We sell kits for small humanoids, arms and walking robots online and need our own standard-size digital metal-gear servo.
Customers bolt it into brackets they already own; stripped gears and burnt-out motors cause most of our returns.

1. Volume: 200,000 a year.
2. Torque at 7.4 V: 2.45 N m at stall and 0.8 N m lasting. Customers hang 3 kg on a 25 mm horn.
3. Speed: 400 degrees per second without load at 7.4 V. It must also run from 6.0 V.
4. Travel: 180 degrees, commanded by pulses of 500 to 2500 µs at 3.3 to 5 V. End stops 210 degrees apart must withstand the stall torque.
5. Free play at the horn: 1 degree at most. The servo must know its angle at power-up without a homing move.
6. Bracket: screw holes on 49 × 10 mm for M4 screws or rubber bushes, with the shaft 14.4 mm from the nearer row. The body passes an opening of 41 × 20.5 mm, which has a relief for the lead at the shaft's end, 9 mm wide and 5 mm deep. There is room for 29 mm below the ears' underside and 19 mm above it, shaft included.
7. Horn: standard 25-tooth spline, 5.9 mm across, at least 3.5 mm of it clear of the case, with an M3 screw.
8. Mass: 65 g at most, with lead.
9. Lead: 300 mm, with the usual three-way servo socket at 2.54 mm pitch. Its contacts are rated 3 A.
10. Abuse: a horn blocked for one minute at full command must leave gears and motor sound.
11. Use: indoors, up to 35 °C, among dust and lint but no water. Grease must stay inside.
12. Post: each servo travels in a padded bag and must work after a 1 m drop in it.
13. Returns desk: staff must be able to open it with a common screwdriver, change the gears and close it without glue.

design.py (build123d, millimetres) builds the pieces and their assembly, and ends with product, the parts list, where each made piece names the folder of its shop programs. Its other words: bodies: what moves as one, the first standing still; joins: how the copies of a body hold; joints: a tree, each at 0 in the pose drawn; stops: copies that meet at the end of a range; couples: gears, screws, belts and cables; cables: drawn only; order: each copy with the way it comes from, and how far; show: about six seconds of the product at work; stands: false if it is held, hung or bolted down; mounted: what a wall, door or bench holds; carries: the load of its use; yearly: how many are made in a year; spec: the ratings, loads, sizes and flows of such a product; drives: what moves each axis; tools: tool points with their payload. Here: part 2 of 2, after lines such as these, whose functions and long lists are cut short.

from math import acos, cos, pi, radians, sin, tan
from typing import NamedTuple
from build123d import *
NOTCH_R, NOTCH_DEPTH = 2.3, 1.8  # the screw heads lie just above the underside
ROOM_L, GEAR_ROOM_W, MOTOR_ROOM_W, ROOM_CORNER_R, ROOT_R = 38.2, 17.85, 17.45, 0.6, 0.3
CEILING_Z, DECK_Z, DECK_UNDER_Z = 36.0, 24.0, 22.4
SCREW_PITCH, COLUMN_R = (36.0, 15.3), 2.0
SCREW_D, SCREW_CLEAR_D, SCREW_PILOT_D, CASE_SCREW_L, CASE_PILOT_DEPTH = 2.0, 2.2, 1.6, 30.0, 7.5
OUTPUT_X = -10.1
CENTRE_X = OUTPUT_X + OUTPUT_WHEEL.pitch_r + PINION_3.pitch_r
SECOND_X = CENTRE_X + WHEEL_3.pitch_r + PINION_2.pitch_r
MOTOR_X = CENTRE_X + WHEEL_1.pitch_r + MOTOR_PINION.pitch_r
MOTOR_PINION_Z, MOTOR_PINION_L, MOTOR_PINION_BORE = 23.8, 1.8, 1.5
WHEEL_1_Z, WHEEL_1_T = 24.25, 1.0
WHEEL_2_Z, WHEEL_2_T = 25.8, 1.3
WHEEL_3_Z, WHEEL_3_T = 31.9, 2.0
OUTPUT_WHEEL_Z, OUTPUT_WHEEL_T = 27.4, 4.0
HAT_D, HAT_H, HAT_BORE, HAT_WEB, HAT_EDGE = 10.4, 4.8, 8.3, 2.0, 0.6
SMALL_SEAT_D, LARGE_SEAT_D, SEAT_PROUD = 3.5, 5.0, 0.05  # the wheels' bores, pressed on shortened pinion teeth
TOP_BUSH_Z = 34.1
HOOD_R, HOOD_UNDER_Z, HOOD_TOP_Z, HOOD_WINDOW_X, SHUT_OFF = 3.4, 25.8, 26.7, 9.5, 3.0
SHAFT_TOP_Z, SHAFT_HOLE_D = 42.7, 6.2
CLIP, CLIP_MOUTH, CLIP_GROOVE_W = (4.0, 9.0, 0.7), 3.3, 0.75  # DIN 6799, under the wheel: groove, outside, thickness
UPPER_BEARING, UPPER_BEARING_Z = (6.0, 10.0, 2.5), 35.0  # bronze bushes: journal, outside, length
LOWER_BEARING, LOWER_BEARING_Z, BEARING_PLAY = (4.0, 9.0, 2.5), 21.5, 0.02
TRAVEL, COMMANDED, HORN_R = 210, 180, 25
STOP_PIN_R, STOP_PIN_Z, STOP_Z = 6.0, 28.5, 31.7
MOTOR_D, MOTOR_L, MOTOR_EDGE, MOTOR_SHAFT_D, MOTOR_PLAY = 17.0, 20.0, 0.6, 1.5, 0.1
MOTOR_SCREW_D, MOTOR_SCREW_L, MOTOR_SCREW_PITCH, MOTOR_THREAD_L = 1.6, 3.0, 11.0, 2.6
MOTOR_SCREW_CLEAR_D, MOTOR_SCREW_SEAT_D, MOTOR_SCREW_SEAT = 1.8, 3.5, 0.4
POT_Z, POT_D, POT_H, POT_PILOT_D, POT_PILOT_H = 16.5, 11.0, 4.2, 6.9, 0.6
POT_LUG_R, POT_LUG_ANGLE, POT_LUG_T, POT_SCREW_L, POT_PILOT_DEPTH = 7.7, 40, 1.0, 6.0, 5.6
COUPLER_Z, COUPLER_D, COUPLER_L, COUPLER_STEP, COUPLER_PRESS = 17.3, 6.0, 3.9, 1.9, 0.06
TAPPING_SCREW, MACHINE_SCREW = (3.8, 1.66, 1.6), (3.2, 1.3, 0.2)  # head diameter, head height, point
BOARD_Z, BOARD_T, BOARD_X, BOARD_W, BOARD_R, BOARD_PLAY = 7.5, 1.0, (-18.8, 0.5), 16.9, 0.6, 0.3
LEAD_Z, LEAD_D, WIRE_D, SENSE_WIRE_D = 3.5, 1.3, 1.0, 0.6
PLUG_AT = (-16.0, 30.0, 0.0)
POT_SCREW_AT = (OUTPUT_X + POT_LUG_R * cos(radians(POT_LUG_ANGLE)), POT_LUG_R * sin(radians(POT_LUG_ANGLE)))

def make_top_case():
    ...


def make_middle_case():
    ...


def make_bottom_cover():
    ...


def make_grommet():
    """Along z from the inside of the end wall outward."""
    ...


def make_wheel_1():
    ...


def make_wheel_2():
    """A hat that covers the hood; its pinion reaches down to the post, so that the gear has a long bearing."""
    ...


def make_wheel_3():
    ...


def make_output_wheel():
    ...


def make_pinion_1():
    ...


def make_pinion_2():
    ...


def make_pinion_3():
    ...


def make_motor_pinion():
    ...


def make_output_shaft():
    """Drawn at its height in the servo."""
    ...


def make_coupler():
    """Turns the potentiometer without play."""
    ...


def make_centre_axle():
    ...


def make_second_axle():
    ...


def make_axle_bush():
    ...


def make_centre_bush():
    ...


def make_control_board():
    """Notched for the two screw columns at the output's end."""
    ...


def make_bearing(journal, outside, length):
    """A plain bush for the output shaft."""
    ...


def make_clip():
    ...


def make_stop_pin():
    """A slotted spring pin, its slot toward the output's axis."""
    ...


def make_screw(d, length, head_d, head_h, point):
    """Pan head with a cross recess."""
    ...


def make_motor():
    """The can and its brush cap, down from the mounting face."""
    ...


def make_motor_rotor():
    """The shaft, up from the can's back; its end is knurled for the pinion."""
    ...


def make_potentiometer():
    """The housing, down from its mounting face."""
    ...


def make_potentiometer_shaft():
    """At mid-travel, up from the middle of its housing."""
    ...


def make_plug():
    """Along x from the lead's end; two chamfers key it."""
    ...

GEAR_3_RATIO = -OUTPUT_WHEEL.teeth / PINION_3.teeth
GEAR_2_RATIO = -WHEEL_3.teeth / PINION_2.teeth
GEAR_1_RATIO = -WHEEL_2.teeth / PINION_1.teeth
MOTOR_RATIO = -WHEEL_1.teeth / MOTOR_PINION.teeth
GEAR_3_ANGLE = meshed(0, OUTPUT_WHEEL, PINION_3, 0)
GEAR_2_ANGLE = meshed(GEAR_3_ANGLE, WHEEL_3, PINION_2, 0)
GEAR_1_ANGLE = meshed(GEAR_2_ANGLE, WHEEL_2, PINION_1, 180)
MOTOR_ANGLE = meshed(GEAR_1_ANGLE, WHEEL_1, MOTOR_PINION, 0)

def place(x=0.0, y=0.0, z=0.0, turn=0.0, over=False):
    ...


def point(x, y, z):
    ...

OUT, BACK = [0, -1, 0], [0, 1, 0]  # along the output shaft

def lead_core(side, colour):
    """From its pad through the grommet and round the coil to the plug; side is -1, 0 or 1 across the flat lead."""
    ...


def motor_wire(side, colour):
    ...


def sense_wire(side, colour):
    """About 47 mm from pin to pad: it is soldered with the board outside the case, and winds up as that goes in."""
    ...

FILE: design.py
if __name__ == "__main__":
    bush = make_axle_bush()
    case_screw = make_screw(SCREW_D, CASE_SCREW_L, *TAPPING_SCREW)
    motor_screw = make_screw(MOTOR_SCREW_D, MOTOR_SCREW_L, *MACHINE_SCREW)
    assembly = Compound(children=[
        place() * make_middle_case(),  # Middle case-1
        place() * make_top_case(),  # Top case-1
        place() * make_bottom_cover(),  # Bottom cover-1
        *[place(at.position.X, at.position.Y, NOTCH_DEPTH, over=True) * case_screw for at in GridLocations(*SCREW_PITCH, 2, 2)],  # Case screw
        place(CENTRE_X, 0, DECK_UNDER_Z) * bush,  # Axle bush-1
        place(SECOND_X, 0, TOP_BUSH_Z) * bush,  # Axle bush-2
        place(CENTRE_X, 0, TOP_BUSH_Z) * make_centre_bush(),  # Centre bush-1
        place(CENTRE_X, 0, DECK_UNDER_Z) * make_centre_axle(),  # Centre axle-1
        place(SECOND_X, 0, HOOD_TOP_Z) * make_second_axle(),  # Second axle-1
        place(MOTOR_X, 0, DECK_UNDER_Z) * make_motor(),  # Motor-1
        place(MOTOR_X, 0, DECK_UNDER_Z - MOTOR_L) * make_motor_rotor(),  # Motor rotor-1
        *[place(MOTOR_X, side * MOTOR_SCREW_PITCH / 2, DECK_Z - MOTOR_SCREW_SEAT) * motor_screw for side in (-1, 1)],  # Motor screw
        place(MOTOR_X, 0, MOTOR_PINION_Z, MOTOR_ANGLE) * make_motor_pinion(),  # Motor pinion-1
        place(CENTRE_X, 0, WHEEL_1_Z, GEAR_1_ANGLE) * make_wheel_1(),  # First wheel-1
        place(CENTRE_X, 0, WHEEL_1_Z - SEAT_PROUD, GEAR_1_ANGLE) * make_pinion_1(),  # First pinion-1
        place(SECOND_X, 0, WHEEL_2_Z, GEAR_2_ANGLE) * make_wheel_2(),  # Second wheel-1
        place(SECOND_X, 0, WHEEL_2_Z + HAT_H - HAT_WEB - SEAT_PROUD, GEAR_2_ANGLE) * make_pinion_2(),  # Second pinion-1
        place(CENTRE_X, 0, WHEEL_3_Z, GEAR_3_ANGLE) * make_wheel_3(),  # Third wheel-1
        place(CENTRE_X, 0, WHEEL_3_Z + WHEEL_3_T + SEAT_PROUD, GEAR_3_ANGLE, over=True) * make_pinion_3(),  # Third pinion-1
        place(OUTPUT_X) * make_output_shaft(),  # Output shaft-1
        place(OUTPUT_X, 0, OUTPUT_WHEEL_Z) * make_output_wheel(),  # Output wheel-1
        place(OUTPUT_X - STOP_PIN_R, 0, STOP_PIN_Z) * make_stop_pin(),  # Stop pin-1
        place(OUTPUT_X, 0, OUTPUT_WHEEL_Z - CLIP[2]) * make_clip(),  # Retaining ring-1
        place(OUTPUT_X, 0, UPPER_BEARING_Z) * make_bearing(*UPPER_BEARING),  # Upper bearing-1
        place(OUTPUT_X, 0, LOWER_BEARING_Z) * make_bearing(*LOWER_BEARING),  # Lower bearing-1
        place(OUTPUT_X, 0, COUPLER_Z) * make_coupler(),  # Coupler-1
        place(OUTPUT_X, 0, POT_Z) * make_potentiometer(),  # Potentiometer-1
        place(OUTPUT_X, 0, POT_Z - POT_H / 2) * make_potentiometer_shaft(),  # Potentiometer shaft-1
        place(*POT_SCREW_AT, POT_Z - POT_LUG_T, over=True) * make_screw(SCREW_D, POT_SCREW_L, *TAPPING_SCREW),  # Potentiometer screw-1
        place(0, 0, BOARD_Z) * make_control_board(),  # Control board-1
        place(-ROOM_L / 2, 0, LEAD_Z) * Rot(0, -90, 90) * make_grommet(),  # Grommet-1
        Location(PLUG_AT) * make_plug(),  # Plug-1
    ])

# The bridge holds the motor to 3.6 A, of which 0.2 turn it idle: 12 mN m, or 2.66 N m through 274:1 at 81%, less 0.11 in the output's bushes.
# The lasting torque takes 1.3 A and puts 1.9 W into the winding; the closed case sheds that at a rise of about 102 K.
STALL_TORQUE, LASTING_TORQUE = 2.45, 0.8  # N m at the output
MOTOR_PEAK, MOTOR_LASTING = 12, 3.7  # mN m
MOTOR = "brushed iron-core DC motor 17 x 20, 7.4 V, rated 1.25 A, 1.2 ohm, 3.55 mN m/A, 19100 rpm without load, knurled 1.5 mm shaft"
POTENTIOMETER = "servo potentiometer 5 kohm linear, 11 mm, track of 240 degrees, no end stops, flatted 3 mm shaft"
GREASE = "0.3 g of lithium grease NLGI 2 with PTFE, friction under 0.1"  # the 81% count on it, and it keeps the bare steel from rusting
NYLON = "PA6-GF30"
GEAR_STEEL, AXLE_STEEL, BRASS = "case-hardening steel 16MnCr5", "bearing steel 100Cr6", "brass C360"
SHAFT_STEEL, RUBBER, ACETAL = "steel C45", "rubber NBR", "acetal (POM)"


def hinge(name, moves, x, z, **more):
    return {"name": name, "type": "hinge", "on": "case", "moves": moves, "at": point(x, 0, z), "axis": OUT, **more}


def put(*copies, way=OUT, travel=25):
    return {"put": list(copies), "from": way, "travel": travel}


product = {
    "name": "Digital metal-gear servo, standard size",
    "yearly": 200000,
    "pieces": {
        "Top case": {"folder": "top_case", "material": NYLON, "finish": "#bdbdbd plastic"},
        "Middle case": {"folder": "middle_case", "material": NYLON, "finish": "#e2e2e2 plastic"},
        "Bottom cover": {"folder": "bottom_cover", "material": NYLON, "finish": "#b5ecdc plastic"},
        "Grommet": {"folder": "grommet", "material": RUBBER, "finish": "black rubber"},
        "Output shaft": {"folder": "output_shaft", "material": SHAFT_STEEL, "finish": "blackened steel"},
        "Output wheel": {"folder": "output_wheel", "material": GEAR_STEEL, "finish": "steel"},
        "Third wheel": {"folder": "third_wheel", "material": GEAR_STEEL, "finish": "steel"},
        "Third pinion": {"folder": "third_pinion", "material": GEAR_STEEL, "finish": "steel"},
        "Second wheel": {"folder": "second_wheel", "material": GEAR_STEEL, "finish": "steel"},
        "Second pinion": {"folder": "second_pinion", "material": GEAR_STEEL, "finish": "steel"},
        "First wheel": {"folder": "first_wheel", "material": BRASS, "finish": "brass"},
        "First pinion": {"folder": "first_pinion", "material": GEAR_STEEL, "finish": "steel"},
        "Motor pinion": {"folder": "motor_pinion", "material": BRASS, "finish": "brass"},
        "Centre axle": {"folder": "centre_axle", "material": AXLE_STEEL, "finish": "steel"},
        "Second axle": {"folder": "second_axle", "material": AXLE_STEEL, "finish": "steel"},
        "Axle bush": {"folder": "axle_bush", "material": BRASS, "finish": "brass"},
        "Centre bush": {"folder": "centre_bush", "material": BRASS, "finish": "brass"},
        "Coupler": {"folder": "coupler", "material": ACETAL, "finish": "white plastic"},
        "Control board": {"folder": "control_board", "material": "FR4", "finish": "green"},
        "Stop pin": {"bought": "slotted spring pin ISO 8752 2.5x6", "material": "spring steel", "finish": "blackened steel", "grams": 0.15},
        "Retaining ring": {"bought": "DIN6799 4"},
        "Case screw": {"bought": "TAPPING 2x30"},
        "Motor screw": {"bought": "ISO7045 M1.6x3"},  # pre-coated against loosening; new ones at each refit
        "Potentiometer screw": {"bought": "TAPPING 2x6"},
        "Lower bearing": {"bought": "bronze bush CuSn8 4x9x2.5, turned to size", "material": "bronze", "finish": "brass", "grams": 1.1},
        "Upper bearing": {"bought": "bronze bush CuSn8 6x10x2.5, turned to size", "material": "bronze", "finish": "brass", "grams": 1.1},
        "Motor": {"bought": MOTOR, "material": "steel", "finish": "zinc steel", "grams": 19, "threads": [
            {"male": False, "d": MOTOR_SCREW_D, "pitch": 0.35, "from": [0, y, 0], "to": [0, y, -MOTOR_THREAD_L]} for y in (-MOTOR_SCREW_PITCH / 2, MOTOR_SCREW_PITCH / 2)]},
        "Motor rotor": {"bought": MOTOR, "material": "steel", "finish": "steel", "grams": 0.3},  # its armature is weighed with the can
        "Potentiometer": {"bought": POTENTIOMETER, "material": "plastic", "finish": "black plastic", "grams": 1.2},
        "Potentiometer shaft": {"bought": POTENTIOMETER, "material": "brass", "finish": "brass", "grams": 0.3},
        "Plug": {"bought": "servo socket, JR type, 3 ways at 2.54 mm, crimped on a 300 mm lead of 22 AWG", "material": "plastic", "finish": "black plastic", "grams": 0.4},
    },
    "bodies": {
        "case": ["Middle case-1"],
        "output": ["Output shaft-1", "Output wheel-1", "Stop pin-1", "Retaining ring-1", "Coupler-1", "Potentiometer shaft-1"],
        "third gear": ["Third wheel-1", "Third pinion-1"],
        "second gear": ["Second wheel-1", "Second pinion-1"],
        "first gear": ["First wheel-1", "First pinion-1"],
        "rotor": ["Motor rotor-1", "Motor pinion-1"],
    },
    "joins": [
        ["Axle bush-1", "Middle case-1", "press"], ["Axle bush-2", "Top case-1", "press"], ["Centre bush-1", "Top case-1", "press"],
        ["Second axle-1", "Middle case-1", "press"],  # light; the top case keeps it in
        ["Lower bearing-1", "Middle case-1", "press"], ["Upper bearing-1", "Top case-1", "press"],  # the output shaft turns in them
        ["Output wheel-1", "Output shaft-1", "press"],  # the keyed hexagon drives and clocks it, collar and retaining ring locate it
        ["Coupler-1", "Output shaft-1", "press"], ["Coupler-1", "Potentiometer shaft-1", "press"],
        ["Stop pin-1", "Output wheel-1", "press"],  # by its own spring; free it is 0.3 larger
        ["Third wheel-1", "Third pinion-1", "press"], ["Second wheel-1", "Second pinion-1", "press"], ["First wheel-1", "First pinion-1", "press"],
        ["Motor pinion-1", "Motor rotor-1", "press"],
    ],
    "joints": [
        hinge("output", "output", OUTPUT_X, OUTPUT_WHEEL_Z, range=[-TRAVEL / 2, TRAVEL / 2]),
        hinge("third gear", "third gear", CENTRE_X, WHEEL_3_Z),
        hinge("second gear", "second gear", SECOND_X, WHEEL_3_Z),
        hinge("first gear", "first gear", CENTRE_X, WHEEL_2_Z),
        hinge("rotor", "rotor", MOTOR_X, DECK_UNDER_Z),
    ],
    "stops": [{"joint": "output", "at": side * TRAVEL / 2, "between": ["Stop pin-1", "Top case-1"]} for side in (-1, 1)],
    "couples": [
        {"follows": "third gear", "drive": "output", "ratio": GEAR_3_RATIO, "between": ["Third pinion-1", "Output wheel-1"]},
        {"follows": "second gear", "drive": "third gear", "ratio": GEAR_2_RATIO, "between": ["Second pinion-1", "Third wheel-1"]},
        {"follows": "first gear", "drive": "second gear", "ratio": GEAR_1_RATIO, "between": ["First pinion-1", "Second wheel-1"]},
        {"follows": "rotor", "drive": "first gear", "ratio": MOTOR_RATIO, "between": ["Motor pinion-1", "First wheel-1"]},
    ],
    "drives": [{"joint": "output", "by": ["Motor-1", "Motor rotor-1"], "rated": LASTING_TORQUE, "peak": STALL_TORQUE, "speed": 400, "brake": False}],
    "tools": [{"on": "Output shaft-1", "at": point(OUTPUT_X - HORN_R, 0, SHAFT_TOP_Z), "payload_kg": 3}],  # on the user's horn
    # Supply: 6.0 to 7.4 V from the host by the red and brown cores to J1, through the 3 A fuse F1, clamped by D1. It feeds the bridge Q1 to Q4 and the regulator U2.
    #   At stall the bridge chops, and the plug's 3 A contacts carry 2.5 A at 7.4 V and 3.0 A at 6.0 V with a cold winding; under the lasting load 1.3 A at most.
    #   U1 caps the lead at 3 A as the winding warms.
    # Logic: 5 V, 10 mA, from U2 to the controller U1 and the potentiometer.
    # Motor: two wires of 24 AWG from M1. The shunt R6 and U1's comparator hold it to 3.6 A in starts, reversals and stalls.
    #   The limit is trimmed at the final test. U1 releases a leg's high side 12 us before it turns its low side on.
    #   U1 falls back to 1.26 A after 2 s of stall, and never drives outward in the last 10 degrees before a stop.
    #   It turns the limit down further once the thermistor RT1, beside the motor's can, passes 75 C.
    # Potentiometer: 5 V, ground and wiper by three wires of 30 AWG from RV1; the wiper goes to U1's converter.
    # Command: pulses of 500 to 2500 us, 3.3 to 5 V, by the orange core, through Q7 to U1. There is no holding brake; the host's stop cuts the supply.
    "cables": [
        lead_core(1, "brown"), lead_core(0, "red"), lead_core(-1, "orange"),
        motor_wire(1, "red"), motor_wire(-1, "black"),
        sense_wire(-1, "black"), sense_wire(0, "yellow"), sense_wire(1, "red"),
    ],
    "order": [
        {"put": ["Middle case-1"]},
        put("Axle bush-1"),
        put("Second axle-1"),
        put("Lower bearing-1"),
        {"group": "motor", "steps": [{"put": ["Motor-1", "Motor rotor-1"]}, put("Motor pinion-1", travel=5)]},
        put("@motor", way=BACK),
        put("Motor screw-1", "Motor screw-2"),
        # Each gear goes in with GREASE in its bore, on its end faces and on its teeth; so do the bushes and the output's bearings
        {"group": "first gear", "steps": [{"put": ["First pinion-1"]}, put("First wheel-1", way=BACK, travel=5)]},
        {"put": ["@first gear"], "path": [[-1.5, 0, 0], [0, -15, 0]]},
        put("Centre axle-1"),
        {"group": "second gear", "steps": [{"put": ["Second pinion-1"]}, put("Second wheel-1", way=BACK, travel=5)]},
        put("@second gear"),
        {"group": "output", "steps": [{"put": ["Output shaft-1"]}, put("Output wheel-1", way=BACK, travel=15), put("Retaining ring-1", way=[-1, 0, 0], travel=12), put("Stop pin-1", travel=15)]},
        put("@output"),
        {"group": "third gear", "steps": [{"put": ["Third pinion-1"]}, put("Third wheel-1", travel=5)]},
        put("@third gear"),
        {"group": "top", "steps": [
            {"put": ["Top case-1"]},
            put("Axle bush-2", "Centre bush-1", way=BACK, travel=15),
            put("Upper bearing-1", way=BACK, travel=15)]},
        put("@top"),
        {"group": "sensor", "steps": [{"put": ["Potentiometer-1", "Potentiometer shaft-1"]}, put("Coupler-1", travel=5)]},
        put("@sensor", way=BACK),  # with its wires on; the output shaft, now in both bearings, centres it
        put("Potentiometer screw-1", way=BACK),
        put("Control board-1", way=BACK),  # wired outside the case; once it is seated, the motor's wires are soldered to the tags
        put("Grommet-1", way=BACK),  # it is on the lead before that is soldered
        put("Plug-1", way=[0, 0, 1]),
        put("Bottom cover-1", way=BACK),
        put(*(f"Case screw-{n}" for n in (1, 2, 3, 4)), way=BACK, travel=35),
    ],
    "show": [{"move": {"output": COMMANDED / 2}, "seconds": 1.2}, {"move": {"output": -COMMANDED / 2}, "seconds": 2}, {"move": {"output": 45}, "seconds": 1.6}, {"move": {"output": 0}, "seconds": 1.2}],
    "stands": False,
    "mounted": ["Top case-1"],
    "carries": [{"on": ["Output shaft-1"], "newtons": 1000 * STALL_TORQUE / HORN_R}],
    "spec": {
        "grams": 62, "volts": 7.4, "grease": GREASE,
        "mates": [["Output shaft-1", "M3"]],
        "loads": [{"joint": "output", "newton_metres": STALL_TORQUE}],
        "work": [
            {"drive": "rotor", "by": "motor", "out": "output", "travel": COMMANDED, "newtons": 1000 * torque, "rated": motor}
            for torque, motor in ((LASTING_TORQUE, MOTOR_LASTING), (STALL_TORQUE, MOTOR_PEAK))],
    },
}
